Subject: Vertical take-off survey drone

Hello,

We map quarries, forestry and coastline, mostly from places with no runway. We need an electric fixed-wing drone with a V-tail that takes off and lands vertically and flies its survey lines on the wing. Span is 2.5 m. We expect to buy 100 a year.

It carries up to 2 kg of camera or scanner, with a body up to 120 × 90 × 80 mm. Our payloads bolt on with four M3 screws at 140 × 80 mm and two 4 mm dowels, 80 mm apart across the middle. They need 12 V at 2 A and a trigger line. On the ground we want at least 75 mm under the closed payload bay.

We already own six-cell packs of 22.8 V and 25 Ah, 200 × 66 × 84 mm and 2.5 kg each. Please use two in series, 45.6 V. We want 2.8 hours of cruise from a charge, at an average draw of 400 W. Take-off mass must not exceed 15 kg with payload. For gusts, peak lift in hover should be at least twice the weight, and the wing must take a 3.5 g pull-up.

One person rigs it beside a van. No packed piece may be longer than 1.5 m, and we don't want loose plugs to join at the wings and tail. It works from -20 to 45 °C and in light rain.

We are aiming at a build cost of €9,000 without payload, and no more than €40,000 of tooling in total. Processes and suppliers are up to you.

Regards,
Head of flight operations

## Design

**What 15 kg asks for**

At 15 kg the weight is 147 N, so hover needs 37 N from each of four rotors and the gust margin asks for 294 N in all. At 3.5 g the wing lifts 515 N. The packs hold 2 × 22.8 V × 25 Ah = 1,140 Wh, and 5 kg of the mass is already spent on them.

A multicopter would be simplest. With a 406 mm disc, 37 N takes about 400 W ideally, 610 W at the shaft and 740 W from the battery. Four take 3.0 kW and empty the packs in 23 minutes, so lift has to come from a wing.

Tilting the lift rotors forward would save the cruise drive. But a good hover propeller has little pitch: at 137 mm, 22 m/s needs 9,600 rpm before it pulls at all, and a 260 rpm/V motor reaches 11,900 rpm unloaded. So I keep four fixed lift rotors and add a pusher with a 432 mm propeller of 305 mm pitch. Each lift motor peaks at 83 N, 332 N together. In hover it needs about 0.9 N m against 1.3 N m lasting. The pusher needs under 0.9 N m in cruise (400 W at 72 turns a second) against 1.5 N m.

The rotors sit at x 57 and 828 and 396 mm out, on two underwing booms. The rear discs pass about 23 mm behind the wing. Payload and centre of gravity belong midway, at x 442. The packs lie side by side at x 220, because that balances the tail and pusher.

**A skin without lay-up**

Carbon sandwich from moulds would bring the structure to roughly 3.3 kg and the empty aircraft, before cables, adhesive and paint, to 11.4 kg, which is my mass budget. But it costs hours of hand work per shell, a hundred times a year, and the €9,000 aim rules it out. Injection moulds for metre-long skins would break the tooling limit. I form the large skins from ASA sheet in nine hollow tools: two fuselage halves, four wing skins and three hatches. The outside comes out true, and draft on crown and belly lets the halves leave the tool.

Sheet alone is too soft. The fuselage gets laser-cut 3 mm birch frames, floor, tray and bearers. The wing gets plywood webs, ribs in plywood or nylon, 6 × 1 mm carbon caps and 3 mm square carbon tubes bonded under the skins. Sculpted pieces (tail cone, root fairings, tails, control surfaces, boom arms, legs) are sintered in PA12, which needs no tools at 100 sets. The price is mass: about 4.9 kg of structure.

**Wings that push on**

One carbon tube, 20 × 16 mm and 894 mm long, passes through the fuselage into both wings. At 3.5 g each panel lifts about 232 N some 520 mm outside its root, 121 N m. Over a section modulus of 464 mm³ that is 260 MPa. The same tube in 6061-T6 would be close to its yield; carbon takes about 600 MPa. Beyond the tube's end the bending is about 56 N m. If the caps alone carried it, 25.5 mm apart, they would see about 370 MPa.

A second pin stops only the twist. Its sleeve is a short slot with 2 mm of play along the chord and 0.1 mm across, so two bores never fight over spacing. A sprung button catches a grooved pin in each root and holds the panel on. The tails use two carbon rods and the same latch. Floating plugs in the roots mate as the panel slides home, so there are no loose leads.

**Booms and motors**

A boom printed in nylon with a 1.5 mm wall would bend about 46 mm under 83 N at 350 mm. A 28 × 26 mm carbon tube bends under 2 mm, so one tube runs from cup to cup inside nylon fairings. At the front pillar's hole, where the tube is weakest, 29 N m gives about 81 MPa.

One rotor at full thrust with its partner stopped twists the wing by about 32 N m. Round the closed section that is 3.2 MPa of shear in a 1 mm skin. Ribs stand close on both sides of the boom.

Nylon creeps under a screw, so the boom and motor screws don't clamp it. The boom screws pass aluminium crush sleeves into tapped aluminium pillars. The motor screws clamp an aluminium plate against flanged bushes, with the cup's floor bonded between plate and flanges.

Two legs and a ventral fin give three feet. The fin also guards the pusher. The pusher sets their length: 75 mm shorter, they would let its turning blade tip pass 5 mm above a flat floor, and a blade that strikes a stone can throw splinters. I give the tip at least the 75 mm that the brief wants under the payload bay, and it passes at 80 mm. That costs about 70 g and, by my estimate, 5 W in cruise. With its soles at x 358 an aircraft this tall would fall on its nose at a lean of about 19°; from x 320 it takes about 26°. A side load of 100 N on a sole puts about 11 MPa into the leg.

**Control surfaces**

At 30 m/s an aileron of 496 × 43 mm needs about 0.15 N m at its hinge. The servo's lasting 0.5 N m becomes 0.65 N m through a 17 mm arm and a 22 mm horn. The ruddervators are smaller and use the same servo. A nylon aileron grows about 2.7 mm over 50 K while its carbon-stiffened bay hardly moves, so it has 2.5 mm of gap at each end and is located by its middle lug.

**Current, leads and heat**

Four lift motors at 55 A and the pusher at 60 A make 280 A for seconds, behind a 300 A fuse. Each wing takes 110 A through contacts rated 120 A, and its 100 A fuse has to carry that only for those seconds. Power gear hangs under a shelf between the wing bearers with its studs down. With the payload deck off, six M3 screws, every terminal can be reached through the payload opening.

The lift controllers lie in bays beside the booms with their fins in the open air. The pusher controller is screwed into the belly from outside, fins in the slipstream. Motor leads run inside the boom tubes in foam sleeves, through a rubber seal into each cup. Cups and tubes have drains.

**Order of building**

Frames, floor, bearers and tray are bonded first, and the two shells close round them. Root fairings, power gear, fin and pusher follow. Each wing is built up in its lower skin and closed by the upper one, then gets its aileron, tip and servo. The boom is assembled separately and screwed on from above. In the field the joiner goes through, wings and tails click on, then the packs go in. The propellers stay on.

**Check against the brief**

- Span 2.5 m: met.
- Payload interface: met, with four M3 at 140 × 80 mm, two 4 mm dowels and a 12 V, 2 A socket with trigger. The 120 × 90 × 80 mm body fits. The cover has no window in the model yet, and a camera or scanner needs one to see the ground.
- Ground clearance of 75 mm: met, about 161 mm under the cover's front edge, its lowest point.
- Take-off mass of 15 kg with 2 kg of payload: missed. Structure of 4.9 kg and equipment of 8.1 kg make 13.0 kg; cables, adhesive and paint add about 0.65 kg. That gives 15.7 kg, so payload is held to about 1.3 kg until the first aircraft is weighed. The full 2 kg needs 0.7 kg out of the structure: would the buyer pay more than €9,000 for carbon sandwich, which saves 1.6 kg, or settle for 1.3 kg of payload?
- Lift of twice the weight: not shown. 83 N a rotor gives 2.26 at 15 kg and 2.16 at 15.7 kg, but air at 45 °C is 9% thinner than at 15 °C. That leaves 2.04 and 1.95 at the same speed, and low packs slow the rotors. Thrust must be measured on low packs, whose peak current I ask of the buyer; if it falls short, motors and propellers must grow.
- Cruise of 2.8 h: missed. 1,140 Wh at 400 W gives 2.85 h to empty packs. Whether 400 W is enough is to be tested. With 0.56 m² of wing the stall at 15 kg is about 18 m/s, so I would cruise near 22 m/s. That needs a lift-to-drag ratio of about 14 with 58% drive efficiency. With hover and a reserve, plan on 2 h. The same hover and reserve with 2.8 h would take 1,460 Wh, some 1.4 kg more battery. Even in carbon sandwich that makes 15.5 kg with the full payload, so I ask the buyer whether 2 h will do.
- 3.5 g: joiner met by the sum above; the wing panel is to be proof-loaded.
- Packed length of 1.5 m: met, 1.34 m for the fuselage with its motor and propeller.
- One-person rigging without loose plugs at wings and tail: the plugs are met in layout; rigging alone is to be tried. Until both wings are on, the fuselage has at most two of its three feet, so it needs a cradle, which the model lacks.
- -20 to 45 °C and light rain: to be tested. In strong sun the inboard skins may wrinkle near 70 °C, by my estimate, and the long bonds between ASA and nylon need watching. Before release those skins need closer stringers, and the strain in the bonds has to be worked out.
- Cost and tooling: not costed; both need quotes first. Formed sheet, laser-cut plywood, tool-free nylon and bought carbon tubes serve them.

One weak spot remains on the ground. Stones or brush higher than 80 mm still reach the pusher's turning blade, which can then throw splinters. The controller parks it level for take-off and landing, and ground runs in such places need a stand or a raised tail.

The model that follows has neither the carbon sandwich nor the larger packs, and isn't to be released until the buyer has answered every question and the points left open above are settled.

design.py (build123d, millimetres) builds the pieces and their assembly, and ends with product, the parts list, where each made piece names the folder of its shop programs. Its other words: bodies: what moves as one, the first standing still; joins: how the copies of a body hold; joints: a tree, each at 0 in the pose drawn; stops: copies that meet at the end of a range; loops: pins that close a linkage; springs: their two ends; cables: drawn only; order: each copy with the way it comes from, and how far; show: about six seconds of the product at work; carries: the load of its use; yearly: how many are made in a year; spec: the ratings, loads, sizes and flows of such a product; drives: what moves each axis; tools: tool points with their payload; balances: it walks, flies, swims or balances. Part 1 of 4:

FILE: design.py
"""V-tail lift-plus-cruise VTOL drone of 2.5 m span, ready to fly, with its propellers parked.

x runs from the nose to the tail, y toward the right wing, z up from a plane 75 over the ground; the assembly then stands with its feet at 0. Paired pieces are
drawn for the right side; what both sides share is symmetric about its own XZ plane.
"""

import math
from bisect import bisect
from functools import cache

from build123d import *


CUT, KEEP = Mode.SUBTRACT, Mode.INTERSECT
BOND, FILLED = 0.1, 0.18  # lines of toughened acrylic adhesive: in a seat, and against the free side of a formed skin
PLY = 3
GROUND = -75  # the feet stand here, and the turning pusher's blade tip passes 80 higher

# ---------------------------------------------------------------- fuselage
LENGTH = 1260
THRUST_Z = 221
HULL = [  # x, half width, belly, crown, height of the widest line, fullness above and below it
    (0, 0, 130, 130, 130, 2.1, 2.3),
    (8, 23, 112, 151, 130, 2.1, 2.4),
    (30, 45, 100, 174, 132, 2.2, 2.7),
    (70, 69, 91, 200, 137, 2.3, 3.1),
    (130, 87, 86, 220, 142, 2.4, 3.5),
    (200, 95, 84, 233, 146, 2.4, 3.5),
    (290, 98, 85, 243, 151, 2.4, 3.5),
    (400, 97, 87, 249, 155, 2.4, 3.5),
    (520, 95, 91, 250, 158, 2.4, 3.5),
    (620, 90, 97, 249, 161, 2.4, 3.5),
    (720, 79, 108, 247, 166, 2.4, 3.5),
    (830, 63, 126, 245, 176, 2.4, 3.4),
    (930, 48, 145, 244, 187, 2.4, 3.2),
    (1020, 37, 161, 244, 197, 2.4, 3.0),
    (1130, 29, 178, 245, 209, 2.3, 2.6),
    (1210, 26, 191, 246, 218, 2.1, 2.1),
    (LENGTH, 25, 196, 246, THRUST_Z, 2, 2),
]
SHELL = 1.1
DRAFT = 2.8  # crown and belly fall away from the seam of the two halves
SEAM_STRIP = (20, 0.5)  # glass strips lap the seam from inside, between the openings
SEAM_STRIPS = {  # from, to, angle from the crown
    "Front crown": (307, 532, 0), "Rear crown": (854, 983, 0), "Front keel": (20, 341, 180), "Middle keel": (650, 724, 180), "Rear keel": (847, 983, 180)}
CONE_X = 1000  # the tail cone is a piece of its own
CONE_WALL, CONE_LAP = 1.3, 16
RIM, RIM_UNDER, RIM_LIP = 1.4, 6, 7  # hatch coamings: thickness, lap under the shell, seat for the hatch
RIM_START = 17  # clear of the fillet of adhesive in the nose
GUTTER, GUTTER_FLOOR, GUTTER_UNDER = (0.3, 5.2), 3.2, 4.3  # in the rear coaming: its sides from the seam, and depths under the skin
GASKET = (4, 3)  # foam tape in the gutter, which the hatch squeezes by 30 %
LONGERON, LONGERON_AT = (6, 4), [(603, 79.8), (855, 50)]  # square carbon tubes edge the rear opening: side and bore; x and y of the ends
HATCH_GAP, HATCH_CORNER = 0.6, 2
HATCHES = {  # seam plane at the rear edge (z leaves the fuselage), length, screws as (x, angle from the crown)
    "nose": (Pos(300, 0, 204) * Rot(0, -8.5, 0), 300, [(286, 27)]),
    "rear": (Pos(837, 0, 215) * Rot(0, -2, 0), 219, [(827, 24)]),
    "payload": (Pos(592, 0, 119) * Rot(0, -2, 0) * Rot(180, 0, 0), 234, [(369, 148), (582, 148)]),
}
INLETS, INLET_D = [(x, 163) for x in (668, 690, 712)], 12  # cooling air holes in the belly: x, angle from the crown
ANTENNA_X, ANTENNA_D, ANTENNA_HOLE = 553, 42, 37
PITOT_Z, PITOT_D, STATIC_PORT = 130, 4, (105, 90)  # a static port on each side: x, angle from the crown
NIPPLE = (2.6, 3.2, 9)  # for hose 4 x 2: stem, barb, length
SWITCH_X, SWITCH_D, SWITCH_DEPTH = 640, 12, 14  # arming switch in the belly
ROOT_WINDOW = (486, 210, 38, 16)  # way for the wing's cables: x, z, length, height
FRAMES = {"nose": 79, "cradle": 214, "front": 342, "rear": 605, "tail": 850}  # front faces; bays of 260
FLOOR_Z, DECK_Z, TRAY_Z = 104, 193, 178  # upper faces
BEARER_Y, BEARER_TOP = 54.5, 229
TAB, SLOT_PLAY = 24, 0.2
PACK, PACK_X = (200, 66, 84), 220  # two packs side by side bring the centre of gravity midway between the rotors
STRAP_X, STRAP_W, STRAP_T = (170, 290), 20, 1.2
BATTERY_PLUG, BATTERY_EARS = (30, 217, 34, 16), 14.5  # y, z, width, height; its two screws lie above and below
BEARER_WINDOW = (565, 209.5, 44, 17)  # the wing's leads reach the fuse block here: x, z, length, height
SHELF_X, SHELF_TABS, SHELF_Z = (364, 590), (382, 505), BEARER_TOP - PLY  # the power gear hangs under a shelf, with its studs toward the payload bay
SHELF_WINDOW = (434, 60, 98)  # the main leads pass over the joiner's sleeve: x, length, width
GEAR = {  # centre, size and screw holes
    "module": ((385, -13.5), (14, 34, 20), [(-11.5, -11), (11.5, -11)]),
    "fuse": ((494, 0), (22, 62, 12), [(0, -26), (0, 26)]),
    "block": ((551, 0), (70, 62, 12), [(-29, 0), (30, -26), (30, 26)]),
}
GEAR_FOOT, MODULE_WAY = 4, (17, 10, 9.5)  # thickness under the screws' heads; the current sensor's window passes a lug: width, height, depth of its middle
STUDS = {  # pairs of studs: thread, x, y, heading of the lug
    "fuse": [(8, 0, 14, 180)],  # the link between the packs
    "block": [(8, -27, 23, 140), (5, -1, 23, 90), (5, 15, 23, 90), (5, 28, 7, 0)],  # mains, the wings' plus, the wings' minus, pusher
}
STUD_LENGTHS, LUGS = {8: 14, 5: 9}, {8: (15, 2, 9.5, 14, 30), 5: (11, 1.5, 7.5, 9, 22)}  # a lug's ring, tongue and barrel, and the barrel's two ends
SIGNAL_Z = 232.5  # signal leads run above the shelf
PAYLOAD_X, PAYLOAD_HOLES, PAYLOAD_DOWEL = 442, (140, 80), 4  # four M3 and two dowels for the payload's bracket, round the centre of gravity
PAYLOAD_NUTS = [(PAYLOAD_X + end * PAYLOAD_HOLES[0] / 2, side * PAYLOAD_HOLES[1] / 2) for end in (-1, 1) for side in (-1, 1)]
DECK_X, DECK_PLAY, RAIL_W, RAIL_EAR = (362, 603), 0.5, 6, 18  # the deck is screwed under two rails, and comes out through the payload's opening
DECK_SCREWS = PAYLOAD_NUTS + [(581, y) for y in (-PAYLOAD_HOLES[1] / 2, PAYLOAD_HOLES[1] / 2)]  # the payload's bracket shares the first four
TEE_NUT = (4, 12, 0.8)  # M3: barrel, flange and its thickness
PAYLOAD_SOCKET_Z, SOCKET_HOLE = 150, 18  # in the rear frame
BOARD, BOARD_CORNER, BOARD_CENTRE, BOARD_LIFT = (100, 56, 1.6), 3, (678, 28), 6  # distribution board, under the rear hatch
BOARD_HOLES = [(x, y) for x in (-46, 46) for y in (-22, 22)]
BOARD_NUTS = [(BOARD_CENTRE[0] + x, BOARD_CENTRE[1] + y) for x, y in BOARD_HOLES]
BOARD_PLUGS = {  # keyed sockets in rows across the board: first pin, pitch, pins, hole, height
    "supply": ((-43, -2.5), 5, 2, 1.8, 10.7),  # XT30
    "servo": ((43, -13), 3.96, 2, 1.7, 10.9),  # JST VH
    "radio": ((43, 1), 3.96, 4, 1.7, 10.9),  # JST VH
}
SWITCH_LEAD = (SWITCH_X, -58)  # where the leads of arming switch and payload pass the tray
TRAY_WINDOW = (790, 11, 92, 42)  # a hand's way to the pusher controller's plugs: x, y, length, width
PUSHER_ESC, PUSHER_ESC_X, PUSHER_SEAT = (81, 35, 19), 786, 3.6  # the controller lies in the belly, on a seat this far inside the keel
PUSHER_FLANGE, PUSHER_FINS, PUSHER_WINDOW = (101, 45, 2), (81, 39, 8), (102, 46, 4)  # its fins stand in the slipstream
WINDOW_CUTTER = (32, 5, 75)  # a disc cutter opens the shells for it: diameter, its axis outside the keel, travel
PUSHER_ESC_HOLES = [(x, y) for x in (-45.5, 45.5) for y in (-16, 16)]
AIRSPEED, AIRSPEED_Z = (22, 22, 8), 150  # above its ports, so that water drains out of the hoses

# ---------------------------------------------------------------- wing
SPAN = 2500
ROOT_Y, TIP_Y = 103, 1120  # root fairings and tips are pieces of their own
ROOT_GAP, ROOT_FLANGE = 0.2, 1
SKIN, SKIN_LIP = 1, 0.85
SKIN_START = ROOT_Y + ROOT_GAP + ROOT_FLANGE + BOND
JOINER_X, JOINER_Z = 432, 7  # x, height over the wing's chord plane
JOINER_D, JOINER_LENGTH, SLEEVE_D = 20, 894, 22
BUFFER = (19, 3)  # foam at the joiner's ends gives way, so that both latches catch
WING_Z, INCIDENCE = 204.5, 2.5
WING_ROWS = [(ROOT_Y, 338, 272, 0), (TIP_Y, 398, 183, 0)]  # y, leading edge, chord, rise
TIP_ROWS = [WING_ROWS[1], (1145, 400, 181, 1.5), (1170, 405, 176, 6), (1195, 418, 163, 14), (1215, 441, 140, 23),
            (1232, 478, 104, 33), (1244, 526, 56, 42), (SPAN / 2, 564, 18, 47)]
TIP_HOLLOW = (TIP_Y + 8, 1210)  # the tip is solid where its nose sweeps back hardest
FILLET_ROWS = [(36, 9), (66, 7), (80, 3.5), (92, 0.9), (ROOT_Y, 0)]  # y, swell of the root fairing over the wing's section
MAIN_SPAR, REAR_SPAR = 0.40, 0.68  # shares of the chord
SPAR_FROM, SPAR_TO, TIP_SPIGOT = 108.2, 1106, 12
CAP_W, CAP_T = 6, 1
STRINGER = (3, 2)
STRINGER_SEAT, LIP_SEATS = SKIN + 0.2, {0.72: SKIN + 0.15}  # skin and adhesive under a stringer; at the lips the skin is thinner
STRINGERS = {  # from, to, and for each its share of the chord and its skin: upper 1, lower -1
    "Long": (123, SPAR_TO, [(0.13, -1), (0.26, -1), (0.13, 1), (0.26, 1), (0.54, 1)]),
    "Inner": (123, 615.8, [(0.54, -1), (0.82, -1), (0.82, 1)]),
    "Outer": (681, SPAR_TO, [(0.54, -1)]),
    "Lip": (619.5, SPAR_TO, [(0.72, -1), (0.72, 1)]),
}
STRINGER_STOP = (6, 3.3)  # width and depth of the blocks on which the stringers end
EDGE_TUBE, EDGE_TUBE_SPAN, EDGE_TUBE_AHEAD = (3, 2), (SPAR_FROM, 618), 11.7  # it ties the skins together, this far ahead of the trailing edge
NOSE_TUBE, NOSE_TUBE_AT = (6, 5), [(SPAR_FROM, 4.15, 0), (SPAR_TO, 4.55, 0.3)]  # it backs the skins' seam: y, behind the leading edge, height
CABLE_WAY, CABLE_WINDOW = 0.52, (38, 8.5)  # share of the chord; length and height in the ribs
LEAD_WAY, LEAD_SLOT = 0.6, (12, 7)  # the servo's plug passes the boom rib here
ROOT_FENCE, ROOT_FENCE_T = [(412, 23), (435, 36), (478, 22)], 3  # the upright lug on each root fairing: x and z of its corners
RIBS = {"inner bay": 165, "inner": 245, "outer bay": 318, "stop": 451.7, "hinge": 880, "outer": 1000}  # close where the boom twists the wing
SERVO_RIB_Y, BOOM_RIB_T = 617.4, 10
TWIST_X, TWIST_Z, TWIST_D = 541, 5.5, 8  # anti-twist pin
ROD_PLAY, ROD_SLEEVE = 0.05, 2  # a tail's spar slides in a carbon sleeve this much wider, bonded square to the root on a mandrel
SLOT_SLEEVE = (2, 0.1, 10)  # a panel's second pin only stops its twist, in a short slot: play along the chord and across it, length
WING_PLUG_X, WING_PLUG_Z = 486, 8
AILERON_BAY, AILERON_HINGE = (619, TIP_Y), 0.79
AILERON_GAP = 2.5  # at each end: in the sun the nylon aileron grows, and its carbon-stiffened bay does not
AILERON_SPAN = (AILERON_BAY[0] + AILERON_GAP, AILERON_BAY[1] - AILERON_GAP)
AILERON_THROW, AILERON_DROOP = 20, 8
AILERON_HORN_Y, AILERON_GUIDES = 670, (740, 805, 955, 1020, 1075)  # eyes lead the hinge wire through the hollow
COVE = 4.5  # the skins end this far ahead of the hinge
WIRE_D, WIRE_POINT = 2, 0.5
RUDDER_WIRE_ROOM = 2  # beyond the wire's free end, for the nylon tail to shrink in the cold
WALL = 0.9

# ---------------------------------------------------------------- tail
VEE, VEE_Z = 32, 215
TAIL_ROOT = 45
TAIL_ROWS = [(8, 1014, 216, 0), (TAIL_ROOT, 1027, 206, 0), (175, 1075, 171, 0), (295, 1119, 139, 0), (325, 1134, 127, 0),
             (345, 1153, 110, 0), (358, 1177, 87, 0), (364, 1205, 60, 0), (366, 1232, 33, 0)]
RUDDER_SPAN, RUDDER_HINGE, RUDDER_THROW = (60, 308), (1189, 1223), 25
RUDDER_HORN_Y = 135
TAIL_RODS = [(1106, 8, 190), (1166, 6, 78)]  # x, diameter, outer end
TAIL_ROD_STARTS, TAIL_PLUG_X = (10, 30), 1136
TAIL_RIBS, TAIL_RIB_SLOT = (160, 220, 280), (30, 7)
TAIL_PORTS, PORT_SHARE, PORT_D, PORT_PLUG = (190, 250, 308), 0.45, 14, (18, 1)  # powder leaves each outer bay by a port underneath, which a disc then closes
FIN_TOP = 200
FIN_ROWS = [(0, 1006, 240, 0), (35, 1041, 202, 0), (57, 1064, 180, 0), (102, 1108, 139, 0), (184, 1145, 106, 0), (FIN_TOP - GROUND - 10, 1182, 73, 0)]
FIN_PEGS, SHOE_HEIGHT = (1095, 1185), 17
FIN_PORT = (60, 10)  # powder leaves between the pegs and by the open tip; cone and shoe close both
MOUNT_D, MOUNT_BORE, MOUNT_DEPTH, FIREWALL = 46, 38, 21, 3
MOUNT_SCREW_X, MOUNT_SCREW_R = 1245, 24.8
PUSHER_CIRCLE, PUSHER_HOLE, MOUNT_VENT_R, MOUNT_VENT_D, MOUNT_CENTRE_D = 30, 4.3, 13.5, 9, 12

# ---------------------------------------------------------------- booms
BOOM_Y, BOOM_Z, BOOM_D, TUBE_D = 396, 179, 31, 28
ROTOR_X = (57, 828)
ARM_LENGTH, TUBE_START = 203, 46  # a boom is two arms and a saddle that fair one carbon tube from cup to cup
LAND_D, RELIEF_D, GLUE_FEED = 28.4, 29.2, (3, 2)  # the tube slides in dry; then adhesive is injected into each land, by a ring groove and a hole
ARM_LANDS = [(TUBE_START, 76), (175, ARM_LENGTH)]
SADDLE_LANDS = [(ROTOR_X[0] + ARM_LENGTH, 288), (399, 435), (529, 565), (597, ROTOR_X[1] - ARM_LENGTH)]  # at its ends and pillars
ARM_KEY = (10, 7, 6)  # a tapered tongue under each arm sets its cup upright: root, tip, length
CUP_D, CUP_RECESS, CUP_TOP, CUP_FLOOR, MOTOR_PLATE = 78, 63, 17.5, 1.5, 2
LIFT_CIRCLE, LIFT_VENT_D = 25, 8  # air reaches the motor through cup and plate
MOTOR_BUSH = (5.5, 3.4, 5.3, 8, 1)  # shank, bore, length, flange and its thickness: the flange lies under the cup's floor
MOTOR_BOND = 0.15  # plate and flanges are bedded in adhesive on the floor's two faces, which takes up its scatter
BOOM_SCREWS = [(407, 35), (537, 20)]  # x, length
SADDLE_TOP = 195.8
BOOM_FOOT = (14, 36, 5)  # length, width and corner of the wing's two feet on the saddle
PILLAR_D, PILLAR_FLANGE, PILLAR_Z, PILLAR_PILOT = 8, (13, 1.5), 159.5, 2  # tapped pillars pass saddle and tube, and enter the feet
PILLAR_LENGTH, PILLAR_LEAD, PILLAR_THREAD, SCREW_REACH = SADDLE_TOP + PILLAR_PILOT - PILLAR_Z, 0.6, 13, 11
CRUSH_SLEEVES = [(7, 4.5, length - SCREW_REACH, 11, 1.2) for _, length in BOOM_SCREWS]  # the boom screws clamp metal only
DRAIN_D, DRAIN_R = 4, 27  # rain leaves the cups
SUMP_X, SUMP_D = 37, 26.4  # what gets into the tube drains from a sump at each end
LEAD_HOLE, LEAD_HOLE_Z, LEAD_SEAL_X = (14, 8.5), 8, (31.5, 35.5)  # a rubber seal closes the cup's lead hole, against a shoulder
SADDLE_ROWS = [  # x, half width, bottom, top, fullness
    (ROTOR_X[0] + ARM_LENGTH, 15.5, 163.5, 194.5, 2), (300, 15.5, 163.5, 194.5, 2), (325, 16, 163.3, 197, 2.1),
    (345, 17, 163, 205, 2.4), (364, 19, 162.5, 211, 2.8), (388, 17, 163, 206, 2.4), (415, 15.8, 163.2, 197, 2.1),
    (600, 15.8, 163.2, 197, 2.1), (ROTOR_X[1] - ARM_LENGTH, 15.5, 163.5, 194.5, 2)]
BAY, BAY_CORNER, BAY_CENTRE, BAY_Z, BAY_WALL = (49, 224), 20, (474, -42.5), (178.5, 195), 1.4  # the controllers' bay, inboard of the saddle
BAY_COVER, BAY_SCREWS = 1, [(x, end * y) for x, y in ((-15, 104), (20.5, 13)) for end in (-1, 1)]
ESC, ESC_FINS, ESC_GAP, ESC_PHASES = (67, 39, 19), (57, 33, 4), 43, (-6, 0, 6)  # the fins hang in the open air
PHASE_SLOT, PHASE_X = (16, 10), (372, 576)  # where the motors' leads enter the tube
PHASE_D, PHASE_PITCH, PHASE_LANE, PHASE_RISE, PHASE_RIM = 2.8, 4.2, 3.6, 1.6, 0.8  # a lead; their pitch in the grommet and in the tube; height over the axis; the grommet's rim
LEAD_SLEEVE, LEAD_SLEEVE_X = (26.6, 11, 160), 68  # foam holds the leads off the tube's wall: diameter, bore, length; from the cup's axis
LEG_TOP, SOLE, LEG_WALL = 159, 3, 1.5
LEG_ROWS = [(-8, 315, 170, 0), (LEG_TOP - SOLE - GROUND, 320, 50, 0)]
LEG_X, LEG_FLANGE, LEG_SPIGOT = 391, (58, 45, 5), (16, 10, 4)
LEG_SCREWS = [(LEG_X + x, y) for x in (-19, 19) for y in (-16.5, 16.5)]
LEG_WEBS = [(362, 60), (383, LEG_TOP), (405, 60), (427, 60)]  # x, depth
LEG_INSERT = (5.6, 8)  # hole and length of an M4 heat-set insert

# ---------------------------------------------------------------- latches, servos and linkages
WING_LATCH, TAIL_LATCH = (409, 15), (1091, 2)  # x, height of the pin over the chord plane
BUTTON_D, BUTTON_IN, BUTTON_TOP, BUTTON_FOOT, BUTTON_FLAT = 9, 7, 9.3, -5.5, 2
BUTTON_HOLE, BUTTON_OFFSET, BUTTON_TRAVEL = 6, 1.6, 1.6  # it catches by 1.1, and lets go with 0.5 to spare all round
PIN_D, PIN_NECK, PIN_ROOT, BUSH_D, BUSH_BORE = 5, 2.6, 12, 7, 5.8  # the pin only holds the panel on, and has room in its bush
SPRING_D, SPRING_WIRE, SPRING_FITTED, SPRING_FREE, SPRING_POCKET = 5.5, 0.5, 5.6, 9, 1.6
SERVO_X, SERVO_Z, SERVO_ARM, HORN, BALL_OFF, STUD = -62, -1, 17, 22, 4, 6
ARM_T = 3  # servo arm and horn, each clamped between a ball stud and its nut
SERVO_LUGS, SERVO_LUG_Y = (-11.5, 25.5), -25.5
COVER, COVER_AT, COVER_T = (49, 54), (-55, -21.5), 1
COVER_SCREWS = [(12, -23), (12, 23)]
PUSHROD, LINK_END = 45, 16  # length of the rod, ball centre to the end of a link
BIG_PLUG, SMALL_PLUG, SERVO_PLUG = (34, 11, 12), (12, 5, 11), (8, 3, 11)  # width, height, depth of a connector half
EAR_OUT, EAR_R, EAR_DEPTH, PLUG_PLAY = 3, 2.6, (6.5, 8), 0.5  # a plug is screwed by two ears, and floats in its pocket
BIG_PINS = [(-11, 0, 7, 8), (11, 0, 6, 8), *((x, y, 1, 6) for x in (-3.75, -1.25, 1.25, 3.75) for y in (-1.25, 1.25))]  # x, y, diameter, length
SMALL_PINS = [(x, 0, 1, 6) for x in (-2.5, 0, 2.5)]
SERVO_SOCKET, SERVO_PLUG_OUT = (7, 0, -34), 6  # in the servo's inboard end
PILOT_D = 1.7  # for the 2.2 thread-forming screws

# ---------------------------------------------------------------- motors and propellers
LIFT_MOTOR = (56, 44, 20, 24)  # diameter, height, stack, slots
PUSHER_MOTOR = (50, 54, 30, 12)
DRIVE_PIN = (3, 8, 6)  # two pins clock the pusher's hub to the motor's index: diameter, radius, length
LIFT_PROP, PUSHER_PROP = (406, 137, 34, 7), (432, 305, 33, 13)  # diameter, pitch, widest chord, hub thickness


# ================================================================ curves and surfaces
def smooth(rows, at, warp=float):
    """The row at a station, on curves that pass through the given rows and never overshoot them."""
    stations = [warp(r[0]) for r in rows]
    k = min(max(bisect(stations, warp(at)) - 1, 0), len(rows) - 2)

    def rate(i):
        return [(b - a) / (stations[i + 1] - stations[i]) for a, b in zip(rows[i][1:], rows[i + 1][1:])]

    def slope(i):
        if i in (0, len(rows) - 1):
            return rate(max(i - 1, 0))
        return [2 * p * q / (p + q) if p * q > 0 else 0 for p, q in zip(rate(i - 1), rate(i))]

    h = stations[k + 1] - stations[k]
    t = (warp(at) - stations[k]) / h
    return [(1 + 2 * t) * (1 - t) ** 2 * a + t * (1 - t) ** 2 * h * p + t * t * (3 - 2 * t) * b + t * t * (t - 1) * h * q
            for a, b, p, q in zip(rows[k][1:], rows[k + 1][1:], slope(k), slope(k + 1))]


def steps(start, end, count):
    return [start + (end - start) * k / count for k in range(count + 1)]


def curve(points):
    return Edge.make_spline([Vector(p) for p in points], parameters=list(range(len(points))))


def closed(edge, *corners):
    """A curve closed by straight lines through the corners."""
    path = [edge @ 1, *corners, edge @ 0]
    return Wire([edge, *(Edge.make_line(a, b) for a, b in zip(path, path[1:]))])


def oval(angle, fullness):
    """A point of the unit section, across and up; fullness 2 is a circle, 5 nearly square."""
    across, up = math.sin(angle), math.cos(angle)
    radius = (abs(across) ** fullness + abs(up) ** fullness) ** (-1 / fullness)
    return radius * across, radius * up


def pod(rows, count, mid):
    """A smooth solid along x through rows of (x, half width, bottom, top, fullness), widest at the height mid."""
    sections = []
    for x in steps(rows[0][0], rows[-1][0], count):
        half, bottom, top, fullness = smooth(rows, x)
        ring = [oval(math.pi * (1 + k / 16), fullness) for k in range(32)]
        points = [Vector(x, half * a, mid + u * (top - mid if u > 0 else mid - bottom)) for a, u in ring]
        sections.append(Wire([Edge.make_spline(points, periodic=True, parameters=list(range(33)))]))
    return Solid.make_loft(sections)


@cache
def hull_row(x):
    return smooth(HULL, max(x, 1e-4), math.sqrt)


def hull_skin(x, angle):
    half, belly, crown, mid, above, below = hull_row(x)
    upper = math.cos(angle) > 0
    across, up = oval(angle, above if upper else below)
    fall = math.tan(math.radians(DRAFT)) * min(max((CONE_X + 150 - x) / 130, 0), 1) * half * abs(across)
    return Vector(x, half * across, mid + up * ((crown - mid if upper else mid - belly) - fall))


def hull_normal(x, angle):
    angle, step = min(max(angle, 0.003), math.pi - 0.003), min(0.2, x / 2)
    along = hull_skin(x + step, angle) - hull_skin(x - step, angle)
    return along.cross(hull_skin(x, angle + 0.002) - hull_skin(x, angle - 0.002)).normalized()


def hull_points(x, depth):
    """The right half of the section at x, from the crown to the belly, that far inside the skin."""
    points = []
    for angle in steps(0, math.pi, 24):
        source, normal = x, Vector()
        for _ in range(3 if depth else 0):
            normal = hull_normal(source, angle)
            source = max(x + depth * normal.X, 0.05)
        point = hull_skin(source, angle) - normal * depth
        points.append(Vector(x, point.Y if 0 < angle < 3.14 else 0, point.Z))
    return points


def hull_section(x, depth, half=False):
    """half: the right half only, which runs on a little past the seam."""
    right = hull_points(x, depth)
    if half:
        return closed(curve([right[0] * 2 - right[1], *right, right[-1] * 2 - right[-2]]))
    return Wire([curve(right), curve([Vector(p.X, -p.Y, p.Z) for p in reversed(right)])])


@cache
def hull(depth, start, end, half=False):
    """The fuselage's body between two stations, that far inside the skin; from 0 it closes round the nose."""
    if start > 0:
        stations = steps(start, end, max(round((end - start) / 20), 4))
    else:
        count = round(end / 20) + 6
        run = math.sqrt(end * (end + 140))
        stations = [math.hypot(70, s) - 70 for s in steps(4.5, run, count)]
        stations = [x + depth * (1 - x / end) for x in stations]
    return Solid.make_loft([hull_section(x, depth, half) for x in stations])


def hull_spot(x, degrees):
    """A place on the skin with z along its normal."""
    angle = math.radians(degrees)
    normal = hull_normal(x, angle)
    return Location(Plane(hull_skin(x, angle), x_dir=Vector(0, 1, 0).cross(normal), z_dir=normal))


def keel_spot(x):
    """A place on the keel with x aft and z outward."""
    along = hull_skin(x + 1, math.pi) - hull_skin(x - 1, math.pi)
    return Location(Plane(hull_skin(x, math.pi), x_dir=along, z_dir=Vector(0, 1, 0).cross(along)))


def half_width(x, z, depth=0.0):
    """How far the fuselage's skin, or a face that far inside it, stands from the seam."""
    low, high = 0, math.pi
    for _ in range(30):
        angle = (low + high) / 2
        low, high = (angle, high) if hull_skin(x, angle).Z > z else (low, angle)
    return hull_skin(x, angle).Y - depth / hull_normal(x, angle).Y


class Panel:
    """A flying surface along y with a NACA four-digit section; rows are (y, leading edge, chord, rise)."""

    def __init__(self, rows, thickness, camber=0.0, edge=2.2, slim=False):
        self.rows, self.thickness, self.camber, self.edge = rows, thickness, camber, edge
        self.slim = slim  # its nose is too sharp for an even wall, and is left thicker

    def point(self, y, v, depth=0.0):
        """v runs from -1 at the lower trailing edge round the nose to 1; its square is the share of the chord."""
        lead, chord, rise = smooth(self.rows, y)

        def skin(w, wall=0.0):
            u = w * w
            half = 5 * self.thickness * chord * (0.2969 * abs(w) - 0.126 * u - 0.3516 * u ** 2 + 0.2843 * u ** 3 - 0.1036 * u ** 4) + u * self.edge / 2
            mean = self.camber * chord * ((0.8 * u - u * u) / 0.16 if u < 0.4 else (0.2 + 0.8 * u - u * u) / 0.36)
            if wall:
                half -= wall * math.tanh(half / (1.5 * wall))
            return Vector(lead + u * chord + 1.2 * wall * (1 - u) ** 6, y, rise + mean + math.copysign(half, w))

        if self.slim and depth > 0:
            return skin(v, depth)
        along = (skin(v + 1e-4) - skin(v - 1e-4)).normalized()
        return skin(v) + Vector(along.Z, 0, -along.X) * depth

    def share(self, x, y):
        lead, chord, _ = smooth(self.rows, y)
        return (x - lead) / chord

    def over(self, x, y, side, depth=0.0):
        """The point of the upper (1) or lower (-1) surface at x, y."""
        return self.point(y, side * math.sqrt(self.share(x, y)), depth)

    def middle(self, y, share):
        return (self.point(y, math.sqrt(share)) + self.point(y, -math.sqrt(share))) / 2

    def section(self, y, depth=0.0, share=1.0):
        return closed(curve([self.point(y, v * math.sqrt(share), depth) for v in steps(-1, 1, 36)]))

    def body(self, stations, depth=0.0, share=1.0):
        return Solid.make_loft([self.section(y, depth, share(y) if callable(share) else share) for y in stations])

    def half(self, stations, side, depth=0.0, skirt=0):
        """What lies above or below the chord plane; skirt: it runs on past that plane with draft."""
        sections = []
        for y in stations:
            last = math.sqrt(1 - depth / smooth(self.rows, y)[1])
            lip = depth * SKIN_LIP / SKIN if y > AILERON_BAY[0] else depth
            wall = [(0, depth), (REAR_SPAR, depth), (REAR_SPAR + 0.08, lip), (1, lip)]
            points = [self.point(y, side * v, *smooth(wall, v * v)) for v in steps(0, last, 18)]
            heel = Vector(points[-1].X + 0.2 * skirt, y, -side * skirt)
            sections.append(closed(curve(points), heel, *([points[0] - Vector(0.2 * skirt, 0, side * skirt)] if skirt else [])))
        return Solid.make_loft(sections, ruled=True)


WING = Panel(WING_ROWS, 0.12, 0.03)  # NACA 3412
TIP = Panel(TIP_ROWS, 0.12, 0.03, slim=True)
TAIL = Panel(TAIL_ROWS, 0.10, edge=1.2, slim=True)  # NACA 0010
FIN = Panel(FIN_ROWS, 0.09, edge=2, slim=True)
LEG = Panel(LEG_ROWS, 0.13, edge=2.4, slim=True)


# ================================================================ places
def frame(origin, x, z):
    return Location(Plane(Vector(origin), x_dir=Vector(x), z_dir=Vector(z)))


def spot(place, x=0, y=0, z=0):
    return (place * Pos(x, y, z)).position


def way(place, x, y, z):
    return spot(place, x, y, z) - place.position


def flip(v):
    return Vector(v.X, -v.Y, v.Z)


def left(place):
    return frame(flip(place.position), flip(way(place, 1, 0, 0)), flip(way(place, 0, 0, 1)))


def both(*places):
    """The places on the right side, then their twins on the left."""
    return [*places, *map(left, places)]


def ring(diameter, count, start=0):
    return [Rot(0, 0, start + 360 * k / count) * Pos(diameter / 2, 0, 0) for k in range(count)]


DOWN, AFT, OUT = Rot(180, 0, 0), Rot(0, 90, 0), Rot(-90, 0, 0)  # turn a piece's z downward, aft or outboard
STAND = Pos(0, 0, -GROUND)  # sets the drawn aircraft on its feet at z = 0
ON_WING = Pos(JOINER_X, 0, WING_Z) * Rot(0, INCIDENCE, 0) * Pos(-JOINER_X, 0, 0)
ON_TAIL = Pos(0, 0, VEE_Z) * Rot(VEE, 0, 0)
ON_FIN = Pos(0, 0, FIN_TOP) * OUT
ON_BOOM = Pos(0, BOOM_Y, 0)
ON_LEG = Pos(0, 0, LEG_TOP) * OUT
ON_FIREWALL = Pos(LENGTH, 0, THRUST_Z) * AFT
JOINER_AT = spot(ON_WING, JOINER_X, 0, JOINER_Z)
CUPS = [Pos(ROTOR_X[0], BOOM_Y, BOOM_Z), Pos(ROTOR_X[1], BOOM_Y, BOOM_Z) * Rot(0, 0, 180)]
MOTOR_SEAT = Pos(0, 0, CUP_FLOOR + MOTOR_BOND + MOTOR_PLATE)
WING_LATCH_AT = frame((WING_LATCH[0], ROOT_Y + ROOT_GAP, WING_LATCH[1]), (0, 1, 0), (0, 0, 1))  # x along the pin
TAIL_LATCH_AT = frame((TAIL_LATCH[0], TAIL_ROOT, TAIL_LATCH[1]), (0, -1, 0), (0, 0, 1))
WING_SOCKET_AT = Pos(WING_PLUG_X, ROOT_Y, WING_PLUG_Z) * OUT  # z toward the mating half
TAIL_SOCKET_AT = Pos(TAIL_PLUG_X, TAIL_ROOT, 0) * OUT
TWIST_AT, TAIL_PIN_AT = Pos(TWIST_X, ROOT_Y, TWIST_Z) * OUT, Pos(TAIL_RODS[1][0], TAIL_ROOT, 0) * OUT
PHASE_SLOTS = [Pos(x, BOOM_Y, BOOM_Z) * Rot(0, 0, -90) for x in PHASE_X]  # x points out of the tube, inboard
BAY_AT = Pos(*BAY_CENTRE, 0) * Rot(0, 0, 90)  # in the boom's place; x points to the boom
BOOM_SOCKET_AT = ON_BOOM * BAY_AT * Pos(0, 0, SADDLE_TOP + ROOT_GAP) * DOWN
MATING = Pos(0, 0, ROOT_GAP) * DOWN
MOUNT_SCREWS = [Pos(MOUNT_SCREW_X, 0, THRUST_Z) * Rot(a, 0, 0) * Pos(0, 0, MOUNT_SCREW_R) for a in (0, 120, 240)]
ESC_AT = [ON_BOOM * Pos(*BAY_CENTRE, BAY_Z[1] - BAY_WALL - BOND) * Rot(0, 0, turn) * Pos((ESC[0] + ESC_GAP) / 2, 0, 0) * DOWN for turn in (180, 0)]  # x points to the motor
BOARD_AT = Pos(*BOARD_CENTRE, TRAY_Z + BOARD_LIFT)
ANTENNA_AT = Pos(hull_skin(ANTENNA_X, 0))
SWITCH_AT = keel_spot(SWITCH_X) * Rot(0, 0, 90)
PUSHER_ESC_AT = keel_spot(PUSHER_ESC_X) * Pos(0, 0, -PUSHER_SEAT)
PUSHER_ESC_SCREWS = [PUSHER_ESC_AT * Pos(x, y, 0) for x, y in PUSHER_ESC_HOLES]
GEAR_AT = {name: Pos(*centre, SHELF_Z) * DOWN for name, (centre, _, _) in GEAR.items()}
GEAR_SCREWS = [GEAR_AT[name] * Pos(x, y, 0) for name, (_, _, holes) in GEAR.items() for x, y in holes]
BATTERY_SCREWS = both(*(Pos(FRAMES["front"], BATTERY_PLUG[0], BATTERY_PLUG[1] + z) * AFT * DOWN for z in (-BATTERY_EARS, BATTERY_EARS)))
LONGERON_ENDS = [spot(HATCHES["rear"][0], x - HATCHES["rear"][0].position.X, y, -RIM_UNDER - BOND - LONGERON[0]) for x, y in LONGERON_AT]
LONGERON_LENGTH = round((LONGERON_ENDS[1] - LONGERON_ENDS[0]).length)
ON_LONGERON = frame(LONGERON_ENDS[0], LONGERON_ENDS[1] - LONGERON_ENDS[0], way(HATCHES["rear"][0], 0, 0, 1))


def studs(name):
    """(thread, place) on a fuse holder, each right one before its left twin; x points along the lug."""
    return [(d, Pos(x, side * y, GEAR[name][1][2]) * Rot(0, 0, side * heading)) for d, x, y, heading in STUDS[name] for side in (-1, 1)]


def tail_port(y):
    """On the tail's underside, with z outward."""
    x = TAIL.middle(y, PORT_SHARE).X
    mid, front, back, inner, outer = (TAIL.over(x + dx, y + dy, -1) for dx, dy in ((0, 0), (-5, 0), (5, 0), (0, -5), (0, 5)))
    return frame(mid, back - front, (outer - inner).cross(back - front))


def hatch_screws(name):
    return both(*(hull_spot(x, angle) for x, angle in HATCHES[name][2]))


def boom_screw_seat(x, length):
    """Under the head of a boom screw, on its crush sleeve."""
    return Pos(x, BOOM_Y, PILLAR_Z + PILLAR_LENGTH + length - SCREW_REACH)


def ear_places(size, place, depth):
    """The two screws of a plug, that far behind its face."""
    return [place * Pos(x, 0, -depth) for x in (-size[0] / 2 - EAR_OUT, size[0] / 2 + EAR_OUT)]


def board_pins(name):
    (x, y), pitch, count, _, _ = BOARD_PLUGS[name]
    return [(x, y + k * pitch) for k in range(count)]


class Control:
    """A hinged surface with its servo and linkage. Its own place has x aft, y along the hinge and the ball links at y = 0."""

    def __init__(self, panel, span, hinge, horn_y, droop):
        self.panel, self.span, self.droop = panel, span, droop
        self.ends = [panel.middle(y, panel.share(x, y)) for x, y in zip(hinge, span)]
        self.axis = (self.ends[1] - self.ends[0]).normalized()
        aft = self.axis.cross(Vector(0, 0, 1)).normalized()
        self.place = frame(self.hinge(horn_y), aft, aft.cross(self.axis))
        self.drooped = self.place * Rot(0, droop, 0) * self.place.inverse()
        # the four-bar: the arm stands square with the surface in line
        link = math.hypot(SERVO_X, SERVO_Z - SERVO_ARM + HORN)
        horn = spot(Rot(0, droop, 0), z=-HORN)
        reach = horn - Vector(SERVO_X, 0, SERVO_Z)
        turn = math.atan2(reach.Z, reach.X) - math.acos((SERVO_ARM ** 2 + reach.length ** 2 - link ** 2) / (2 * SERVO_ARM * reach.length))
        arm = Vector(math.cos(turn), 0, math.sin(turn))
        ball = Vector(SERVO_X, 0, SERVO_Z) + arm * SERVO_ARM
        shaft = Vector(SERVO_X, -BALL_OFF - ARM_T / 2, SERVO_Z)
        self.servo = self.place * frame(shaft, (1, 0, 0), (0, 1, 0))
        self.output = self.place * frame(shaft, arm, (0, 1, 0))
        self.links = [self.place * frame(a, b - a, (0, 1, 0)) for a, b in ((ball, horn), (horn, ball))]
        self.rod = self.links[0] * Pos((link + PUSHROD) / 2, 0, 0) * AFT
        self.lug_screws = [self.place * Pos(SERVO_X + x, SERVO_LUG_Y, SERVO_Z - 1) * DOWN for x in SERVO_LUGS]
        # the cover's seat lies flat in the lower skin
        under = [spot(self.place, COVER_AT[0] + dx, COVER_AT[1] + dy) for dx, dy in ((0, 0), (-15, 0), (15, 0), (0, -15), (0, 15))]
        mid, front, back, inner, outer = (panel.over(p.X, p.Y, -1, COVER_T + 0.4) for p in under)
        self.seat = frame(mid, back - front, (back - front).cross(outer - inner))
        self.cover_screws = [self.seat * Pos(x, y, -COVER_T) * DOWN for x, y in COVER_SCREWS]

    def hinge(self, y):
        return self.ends[0] + self.axis * ((y - self.span[0]) / self.axis.Y)

    def radius(self, y):
        hinge = self.hinge(y)
        return 0.97 * (self.panel.over(hinge.X, y, 1).Z - hinge.Z)

    def section(self, y, depth=0.0):
        """A round nose on the hinge, and the panel's own surfaces from there to the trailing edge."""
        hinge, radius = self.hinge(y), self.radius(y) - depth
        start = self.panel.share(hinge.X + 1, y)
        end = start + 0.68 * (1 - start) if depth else 1
        upper, lower = ([self.panel.point(y, side * math.sqrt(u), depth) for u in steps(start, end, 4)] for side in (1, -1))
        nose = Edge.make_three_point_arc(lower[0], hinge - Vector(radius, 0, 0), upper[0])
        return Wire([nose, curve(upper), Edge.make_line(upper[-1], lower[-1]), curve(lower[::-1])])

    def body(self, start, end, depth=0.0):
        return Solid.make_loft([self.section(y, depth) for y in steps(start, end, 4)], ruled=True)

    def wire(self, start):
        return frame(self.hinge(start), way(self.place, 1, 0, 0), self.axis)


AILERON = Control(WING, AILERON_SPAN, [WING.middle(y, AILERON_HINGE).X for y in AILERON_SPAN], AILERON_HORN_Y, AILERON_DROOP)
RUDDER = Control(TAIL, RUDDER_SPAN, RUDDER_HINGE, RUDDER_HORN_Y, 0)
AILERON_WIRE, RUDDER_WIRE = (614, 512), (46, 275)  # start, length
RUDDER_LUG_Y = sum(RUDDER_SPAN) / 2
HERE = Location()
DIAGONAL = Rot(0, 45, 0) * Rot(0, 0, 90)  # the aileron lies across the printer's room


# ================================================================ features
def bar(x, y, z, place=HERE):
    """A box between two values of each coordinate."""
    return Solid.make_box(x[1] - x[0], y[1] - y[0], z[1] - z[0]).moved(place * Pos(x[0], y[0], z[0]))


def peg(diameter, start, end, place=HERE):
    """A cylinder along the place's z."""
    return Solid.make_cylinder(diameter / 2, end - start).moved(place * Pos(0, 0, start))


def pad(length, width, corner, start, end, place=HERE):
    """A box with round corners, centred on the place's z."""
    outline = Face.make_rect(length, width)
    return Solid.extrude(outline.fillet_2d(corner, outline.vertices()), (0, 0, end - start)).moved(place * Pos(0, 0, start))


def plus_minus(half):
    return -half, half


def turned(profile):
    """A piece of revolution about z from (radius, z) corners."""
    with BuildPart() as piece:
        with BuildSketch(Plane.XZ):
            Polygon(*profile, align=None)
        revolve(axis=Axis.Z)
    return piece.part


def tube(outer, inner, length):
    with BuildPart() as piece:
        with BuildSketch():
            Circle(outer / 2)
            if inner:
                Circle(inner / 2, mode=CUT)
        extrude(amount=length)
    return piece.part


def square_tube(side, bore, length):
    """Pultruded, with a round bore; it lies on z = 0, along x."""
    with BuildPart() as piece:
        with BuildSketch(Plane.YZ):
            with Locations((0, side / 2)):
                Rectangle(side, side)
                Circle(bore / 2, mode=CUT)
        extrude(amount=length)
    return piece.part


def rod(outer, inner, length, lead=0.5):
    """A rod or tube with a lead-in at each end."""
    radius = outer / 2
    return turned([(inner / 2, 0), (radius - lead, 0), (radius, lead), (radius, length - lead), (radius - lead, length), (inner / 2, length)])


def sleeve_tube(outer, inner, length, lead=0.4):
    """A tube with a lead-in at each mouth."""
    bore = inner / 2
    return turned([(bore + lead, 0), (outer / 2, 0), (outer / 2, length), (bore + lead, length), (bore, length - lead), (bore, lead)])


def flanged_bush(shank, bore, length, flange, thickness):
    """Its flange's outer face is z = 0, and its shank points down."""
    return turned([(bore / 2, 0), (flange / 2, 0), (flange / 2, -thickness), (shank / 2, -thickness), (shank / 2, 0.3 - length), (shank / 2 - 0.3, -length), (bore / 2, -length)])


def funnel(diameter, flare, depth, place=HERE):
    """The lead-in of a hole that opens along the place's z at 0."""
    return Solid.make_cone(diameter / 2 - 0.1 * flare, diameter / 2 + 1.1 * flare, 1.2 * depth).moved(place * Pos(0, 0, -1.1 * depth))


def mirrored(piece):
    return mirror(piece, Plane.XZ)


def keyed(size, play, start, end, place=HERE):
    """A connector's body: two cut corners let it into its pocket one way only."""
    x, y, cut = size[0] / 2 + play, size[1] / 2 + play, size[1] / 4 + 0.6 * play
    outline = Wire.make_polygon([(-x, -y), (x - cut, -y), (x, cut - y), (x, y - cut), (x - cut, y), (-x, y)])
    return Solid.extrude(Face(outline), (0, 0, end - start)).moved(place * Pos(0, 0, start))


def ears(size, play, start, end, place=HERE):
    return pad(size[0] + 2 * (EAR_OUT + EAR_R + play), 2 * (EAR_R + play), EAR_R - 0.2, start, end, place)


def socket_pocket(size, place):
    """The room for a socket: its body, its flange and its leads."""
    width, height, depth = size
    return [keyed(size, BOND, -depth - 6, 2, place), bar(plus_minus(0.65 * width + BOND), plus_minus(height / 2 + BOND), (-1, 2), place)]


def plug_block(size, place):
    """What a plug that is screwed from its face needs round it."""
    return bar(plus_minus(size[0] / 2 + 8), plus_minus(size[1] / 2 + 2), (-14.5, -0.5), place)


def plug_pocket(size, place):
    """The room for such a plug, and its pilot holes."""
    return [keyed(size, PLUG_PLAY, -size[2] - 6, 2, place), ears(size, PLUG_PLAY, -EAR_DEPTH[1], 2, place),
            *(peg(PILOT_D, -8, 1, at) for at in ear_places(size, place, EAR_DEPTH[1]))]


def slot_sleeve(pin):
    """A rectangular tube whose mouth is z = 0."""
    along, across, length = SLOT_SLEEVE
    with BuildPart() as sleeve:
        with BuildSketch():
            RectangleRounded(pin + along + ROD_SLEEVE, pin + ROD_SLEEVE, 1)
            RectangleRounded(pin + along, pin + across, 0.3, mode=CUT)
        extrude(amount=-length)
    return sleeve.part


def slot_block(pin, depth, place):
    """What such a sleeve needs round it."""
    return pad(pin + SLOT_SLEEVE[0] + ROD_SLEEVE + 4, pin + ROD_SLEEVE + 4, 3, -depth, 0, place)


def slot_rooms(pin, depth, place):
    """The sleeve's seat, and the room for the pin's end behind it."""
    along, _, length = SLOT_SLEEVE
    return [pad(pin + along + ROD_SLEEVE + 2 * BOND, pin + ROD_SLEEVE + 2 * BOND, 1, -length, 1, place), pad(pin + along + 0.8, pin + 0.8, 2, -depth, 0, place)]


def latch_well(place):
    """The rooms for a latch's button, spring, bush and pin."""
    floor = BUTTON_FOOT + SPRING_POCKET - SPRING_FITTED
    well = place * Pos(BUTTON_IN, 0, 0)
    return [peg(BUTTON_D + 0.4, floor + 1.5, 14, well), peg(SPRING_D + 0.5, floor, 0, well),
            peg(BUSH_D + 2 * BOND, -1, BUTTON_IN, place * AFT), peg(PIN_D + 1, BUTTON_IN, 22, place * AFT)]


def servo_frame(control, below):
    """A ledge for the cover, with two screw bosses and two posts for the servo's lugs."""
    ledge = pad(COVER[0] + 5, COVER[1] + 5, 3, -below, 2.2, control.seat)
    bosses = [peg(5.6, 1, 6.5, control.seat * Pos(x, y, 0)) for x, y in COVER_SCREWS]
    foot = (control.place.inverse() * control.seat).position.Z + 1.3
    posts = [bar((SERVO_X + a, SERVO_X + b), (SERVO_LUG_Y - 6, SERVO_LUG_Y + 6), (foot + rise, SERVO_Z + 6), control.place)
             for a, b, rise in ((-17.5, -8, -0.8), (22, 31.5, 0.6))]
    return [ledge, *bosses, *posts]


def servo_rooms(control):
    """The way in for the servo, its arm and its plug, and the pilot holes."""
    plug = SERVO_X + SERVO_SOCKET[0]
    return [bar((SERVO_X - 8.4, SERVO_X + 22.4), (-40, -2.5), (-14, SERVO_Z + 5.4), control.place),
            bar((SERVO_X - 14.6, SERVO_X + 28.6), (-40, -2.5), (-14, SERVO_Z + 1), control.place),
            bar((plug - 5, plug + 5), (-47.5, -39), (-14, SERVO_Z + 3), control.place),
            *(peg(PILOT_D, -7.2, 0, at) for at in control.lug_screws), *(peg(PILOT_D, -7.6, 0, at) for at in control.cover_screws)]

# ================================================================ fuselage
def hatch_room(name, grow=0.0, corner=0.0):
    """All that lies beyond a hatch's seam, grown by a margin."""
    place, length, _ = HATCHES[name]
    if corner:
        return pad(length + 2 * grow, 160, corner, -130, 130, place * Pos(-length / 2, 0, 80 - grow) * OUT)
    return bar((-length - grow, grow), plus_minus(130), (-grow, 160), place)


def hatch_hull(name, depth):
    place, length, _ = HATCHES[name]
    return hull(depth, max(place.position.X - length - 30, 0), place.position.X + 30)


@cache
def make_right_shell():
    with BuildPart() as shell:
        add(hull(0, 0, CONE_X + 20, half=True))
        add(bar((-10, CONE_X - BOND), (FILLED / 2, 120), (0, 300)), mode=KEEP)
        add(hull(SHELL, 0, CONE_X + 20, half=True), mode=CUT)
        add([hatch_room(name, corner=HATCH_CORNER) for name in HATCHES], mode=CUT)
        with BuildSketch(Plane.XZ):
            with Locations((JOINER_AT.X, JOINER_AT.Z)):
                Circle(SLEEVE_D / 2 + 0.15)
            with Locations(ROOT_WINDOW[:2]):
                SlotOverall(*ROOT_WINDOW[2:])
        extrude(amount=120, both=True, mode=CUT)
        with BuildSketch(Plane(keel_spot(PUSHER_ESC_X) * OUT)):
            diameter, outside, travel = WINDOW_CUTTER
            with Locations((0, -outside)):
                SlotCenterToCenter(travel, diameter)
        extrude(amount=PUSHER_WINDOW[1] / 2, both=True, mode=CUT)
        add([peg(INLET_D, -4, 2, hull_spot(*at)) for at in INLETS], mode=CUT)
        add([peg(ANTENNA_HOLE, -12, 5, ANTENNA_AT), peg(SWITCH_D + 2 * BOND, -5, 2, SWITCH_AT)], mode=CUT)
        add([peg(PITOT_D + BOND, -2, 5, Pos(0, 0, PITOT_Z) * AFT), peg(PITOT_D + BOND, -4, 2, hull_spot(*STATIC_PORT))], mode=CUT)
    return shell.part


def make_left_shell():
    return mirrored(make_right_shell())


def hatch(name):
    """A hatch in its own place: the seam is z = 0."""
    inward = HATCHES[name][0].inverse()
    with BuildPart() as lid:
        add(hatch_hull(name, 0).moved(inward))
        add(hatch_room(name, -HATCH_GAP).moved(inward), mode=KEEP)
        add(hatch_hull(name, SHELL).moved(inward), mode=CUT)
        add([peg(3.4, -3, 2, inward * at) for at in hatch_screws(name)], mode=CUT)
    return lid.part


def make_nose_hatch():
    return hatch("nose")


def make_rear_hatch():
    return hatch("rear")


def make_payload_cover():
    return hatch("payload")


def coaming(name):
    """The recessed lip under an opening. It ties the shell's halves and carries the hatch's inserts."""
    screws = hatch_screws(name)
    with BuildPart() as lip:
        add(hatch_hull(name, SHELL + FILLED))
        add(hatch_room(name, RIM_UNDER) & bar((RIM_START, LENGTH), plus_minus(120), (0, 300)), mode=KEEP)
        add(hatch_hull(name, SHELL + FILLED + RIM), mode=CUT)
        add(hatch_room(name, -RIM_LIP), mode=CUT)
        add([peg(6, -9, 0, at) for at in screws], mode=CUT)
        for at in screws:
            add(peg(14, -8, -SHELL - 0.75, at))
            add(peg(8.5, -3, -SHELL - 0.1, at))
        add([peg(4, -9, 0, at) for at in screws], mode=CUT)
    return lip.part


def make_nose_coaming():
    return coaming("nose")


def rear_band(sides, depths):
    """A band round the rear opening, between two distances from the seam and two depths under the skin."""
    return (hatch_hull("rear", depths[0]) & hatch_room("rear", -sides[0])).cut(hatch_room("rear", -sides[1]), hatch_hull("rear", depths[1]))


def make_rear_coaming():
    """Its lip is a gutter that leads rain off to the sides, its inserts sit in blind holes, and two ledges lie on the longerons."""
    side, within = LONGERON[0], SHELL + FILLED + RIM / 2
    ledge = bar((0, LONGERON_LENGTH), (-side / 2, 20), (side + BOND, side + BOND + RIM), ON_LONGERON)
    ledge = ledge & hatch_hull("rear", within) & hatch_room("rear", RIM_UNDER)
    with BuildPart() as lip:
        add(coaming("rear"))
        add(rear_band((GUTTER[0] - 1.2, RIM_LIP), (within, GUTTER_UNDER)))
        add([ledge, ledge.mirror(Plane.XZ)])
        add(rear_band(GUTTER, (0, GUTTER_FLOOR)), mode=CUT)
        add([peg(4, -7, 0, at) for at in hatch_screws("rear")], mode=CUT)
        add([peg(6, -8.4, -7.2, at) for at in hatch_screws("rear")])
    return lip.part


def make_hatch_gasket():
    """As it lies in the gutter, at its free thickness."""
    width, thickness = GASKET
    middle = sum(GUTTER) / 2
    return Part() + rear_band((middle - width / 2, middle + width / 2), (GUTTER_FLOOR - thickness, GUTTER_FLOOR))


def make_payload_coaming():
    return coaming("payload")


def tongue(name, foot, blade, inner):
    """A foot that is bonded under the hatch's front, and a blade that hooks under the coaming at the depth inner."""
    with BuildPart() as hook:
        for outer, deep, room in ((SHELL + BOND, inner + 0.7, foot), (inner, inner + 1.6, blade)):
            add((hatch_hull(name, outer) & room).cut(hatch_hull(name, deep)))
    return hook.part


def make_nose_tongue():
    place = HATCHES["nose"][0]
    return tongue("nose", bar((-300, -220), (-11, 11), (9, 18), place), bar((-300, -220), (-9, 9), (2, 16), place), SHELL + FILLED + RIM + 0.5)


def make_rear_tongue():
    place, length, _ = HATCHES["rear"]
    return tongue("rear", bar((9 - length, 27 - length), (-14, 14), (0, 60), place), bar((2 - length, 24 - length), (-12, 12), (0, 60), place), GUTTER_UNDER + 0.2)


def seam_strip(name):
    """A flat strip, drawn as it lies on the inside of the shell."""
    start, end, angle = SEAM_STRIPS[name]
    inside = lambda depth: hull(SHELL + FILLED + depth, start - 20, end + 17)
    waist = hull_row(start)[3]
    with BuildPart() as strip:
        add(inside(0))
        add(bar((start, end), plus_minus(SEAM_STRIP[0] / 2), (0, waist) if angle else (waist, 300)), mode=KEEP)
        add(inside(SEAM_STRIP[1]), mode=CUT)
    return strip.part


def frame_blank(name):
    """The shell's inside at the narrower face of a frame, notched for the seam strips, as a sketch with y across and z up."""
    x = min((FRAMES[name], FRAMES[name] + PLY), key=lambda at: hull_row(at)[0])
    inside = lambda depth: Plane.YZ.offset(x).to_local_coords(Face(hull_section(x, depth)))
    blank = inside(SHELL + 0.15)
    for start, end, angle in SEAM_STRIPS.values():
        if start < x < end:
            notch = Face.make_rect(SEAM_STRIP[0] + 0.6, 12).moved(Pos(0, hull_skin(x, math.radians(angle)).Z))
            blank -= notch - inside(SHELL + 2 * FILLED + SEAM_STRIP[1])
    return blank


def tab_slots(height, places):
    with Locations([(y, height - PLY / 2) for y in places]):
        Rectangle(TAB + SLOT_PLAY, PLY + SLOT_PLAY, mode=CUT)


def bearer_slots():
    with Locations([(y, DECK_Z + 13) for y in plus_minus(BEARER_Y + PLY / 2)]):
        Rectangle(PLY + SLOT_PLAY, 16 + SLOT_PLAY, mode=CUT)


def longeron_notches(name):
    start, end = LONGERON_ENDS
    under = start + (end - start) * ((FRAMES[name] + PLY / 2 - start.X) / (end.X - start.X))
    side = LONGERON[0]
    with Locations([(y, under.Z + side / 2) for y in plus_minus(under.Y + side / 2 - 0.3)]):
        Rectangle(2 * side, side + 0.3, mode=CUT)


def make_nose_frame():
    with BuildPart() as bulkhead:
        with BuildSketch(Plane.YZ.offset(FRAMES["nose"])):
            add(frame_blank("nose"))
            with Locations((0, 156)):
                Rectangle(200, 100, align=(Align.CENTER, Align.MIN), mode=CUT)
            with Locations((-38, 130), (38, 130)):
                Circle(15, mode=CUT)
            with Locations((0, PITOT_Z)):
                Circle(PITOT_D / 2 + BOND, mode=CUT)
            tab_slots(FLOOR_Z, (0,))
        extrude(amount=PLY)
    return bulkhead.part


def make_cradle_frame():
    with BuildPart() as cradle:
        with BuildSketch(Plane.YZ.offset(FRAMES["cradle"])):
            add(frame_blank("cradle"))
            with Locations((0, FLOOR_Z - PLY)):
                Rectangle(220, 200, align=(Align.CENTER, Align.MIN), mode=CUT)
            with Locations((0, FLOOR_Z - PLY / 2)):
                Rectangle(TAB, PLY)
        extrude(amount=PLY)
    return cradle.part


def make_front_frame():
    y, z, width, height = BATTERY_PLUG
    with BuildPart() as bulkhead:
        with BuildSketch(Plane.YZ.offset(FRAMES["front"])):
            add(frame_blank("front"))
            with Locations((-41, 147), (41, 147)):
                RectangleRounded(70, 66, 16, mode=CUT)
            with Locations((-y, z), (y, z)):
                Rectangle(width + SLOT_PLAY, height + SLOT_PLAY, mode=CUT)
            with Locations([(at.position.Y, at.position.Z) for at in BATTERY_SCREWS]):
                Circle(TEE_NUT[0] / 2, mode=CUT)
            with Locations((0, SIGNAL_Z - 2)):
                Circle(6, mode=CUT)  # the airspeed sensor's lead
            tab_slots(FLOOR_Z, (-35, 35))
            bearer_slots()
        extrude(amount=PLY)
    return bulkhead.part


def make_rear_frame():
    with BuildPart() as bulkhead:
        with BuildSketch(Plane.YZ.offset(FRAMES["rear"])):
            add(frame_blank("rear"))
            with Locations((-42, 139), (42, 139)):
                RectangleRounded(52, 52, 20, mode=CUT)
            with Locations((0, PAYLOAD_SOCKET_Z)):
                Circle(SOCKET_HOLE / 2, mode=CUT)
            with Locations((0, 217)):
                RectangleRounded(88, 38, 12, mode=CUT)
            tab_slots(TRAY_Z, (-40, 40))
            bearer_slots()
            longeron_notches("rear")
        extrude(amount=PLY)
    return bulkhead.part


def make_tail_frame():
    with BuildPart() as bulkhead:
        with BuildSketch(Plane.YZ.offset(FRAMES["tail"])):
            add(frame_blank("tail"))
            with Locations((0, 205)):
                RectangleRounded(74, 42, 18, mode=CUT)
            with Locations((0, 155)):
                RectangleRounded(70, 26, 12, mode=CUT)
            tab_slots(TRAY_Z, (0,))
            longeron_notches("tail")
        extrude(amount=PLY)
    return bulkhead.part


def tabs(name, places):
    with Locations([(FRAMES[name] + PLY / 2, y) for y in places]):
        Rectangle(PLY, TAB)


def make_battery_floor():
    start, end = FRAMES["nose"] + PLY, FRAMES["front"]
    edge = [(start, 52), (135, 72), (200, 76), (end, 76)]
    with BuildPart() as floor:
        with BuildSketch(Plane.XY.offset(FLOOR_Z - PLY)):
            Polygon(*((x, -y) for x, y in edge), *edge[::-1], align=None)
            tabs("nose", (0,))
            tabs("front", (-35, 35))
            with Locations((FRAMES["cradle"] + PLY / 2, 0)):
                Rectangle(PLY + SLOT_PLAY, TAB + SLOT_PLAY, mode=CUT)
            with Locations([(x, y) for x in STRAP_X for y in plus_minus(PACK[1] + 10.25)]):
                RectangleRounded(STRAP_W + 2, 20, 0.5, mode=CUT)
            with Locations([(x, y) for x in (STRAP_X[0], 250, 312) for y in (-33, 33)]):
                RectangleRounded(40, 36, 10, mode=CUT)
        extrude(amount=PLY)
    return floor.part


def make_wing_deck():
    """Its flat underside is the payload's seat. With it off, every power terminal faces the open bay."""
    start, end = DECK_X
    with BuildPart() as deck:
        with BuildSketch(Plane.XY.offset(DECK_Z - PLY)):
            with Locations(((start + end) / 2, 0)):
                RectangleRounded(end - start, 2 * (BEARER_Y - DECK_PLAY), 4)
            with Locations(DECK_SCREWS):
                Circle(1.6, mode=CUT)
            with Locations([(PAYLOAD_X, y) for y in plus_minus(PAYLOAD_HOLES[1] / 2)]):
                Circle(PAYLOAD_DOWEL / 2, mode=CUT)
            with Locations((420, 0)):
                RectangleRounded(80, 52, 14, mode=CUT)
        extrude(amount=PLY)
    return deck.part


def make_deck_rail():
    """Flat in its own XZ plane, so that it serves on both sides; z runs inboard from the bearer. Its tabs lie at the payload's screws."""
    ears_ = [(x, BEARER_Y - y) for x, y in DECK_SCREWS if y > 0]
    start = ears_[0][0] - TAB / 2
    with BuildPart() as rail:
        with BuildSketch(Plane.XZ):
            with Locations((start, 0)):
                Rectangle(DECK_X[1] - start, RAIL_W, align=Align.MIN)
            with Locations([(x, -PLY / 2) for x, y in PAYLOAD_NUTS if y > 0]):
                Rectangle(TAB, PLY)
            with Locations(ears_):
                Rectangle(RAIL_EAR, ears_[0][1], align=(Align.CENTER, Align.MAX))
                Circle(RAIL_EAR / 2)
                Circle(TEE_NUT[0] / 2, mode=CUT)
        extrude(amount=PLY / 2, both=True)
    return rail.part


def make_power_shelf():
    """It ties the bearers' tops together."""
    start, end = SHELF_X
    with BuildPart() as shelf:
        with BuildSketch(Plane.XY.offset(SHELF_Z)):
            with Locations(((start + end) / 2, 0)):
                Rectangle(end - start, 2 * BEARER_Y)
            with Locations([(x, 0) for x in SHELF_TABS]):
                Rectangle(TAB, 2 * (BEARER_Y + PLY))
            with Locations((SHELF_WINDOW[0], 0)):
                RectangleRounded(*SHELF_WINDOW[1:], 6, mode=CUT)
            with Locations((552, 0)):
                RectangleRounded(38, 80, 10, mode=CUT)
            with Locations([(at.position.X, at.position.Y) for at in GEAR_SCREWS]):
                Circle(TEE_NUT[0] / 2, mode=CUT)
        extrude(amount=PLY)
    return shelf.part
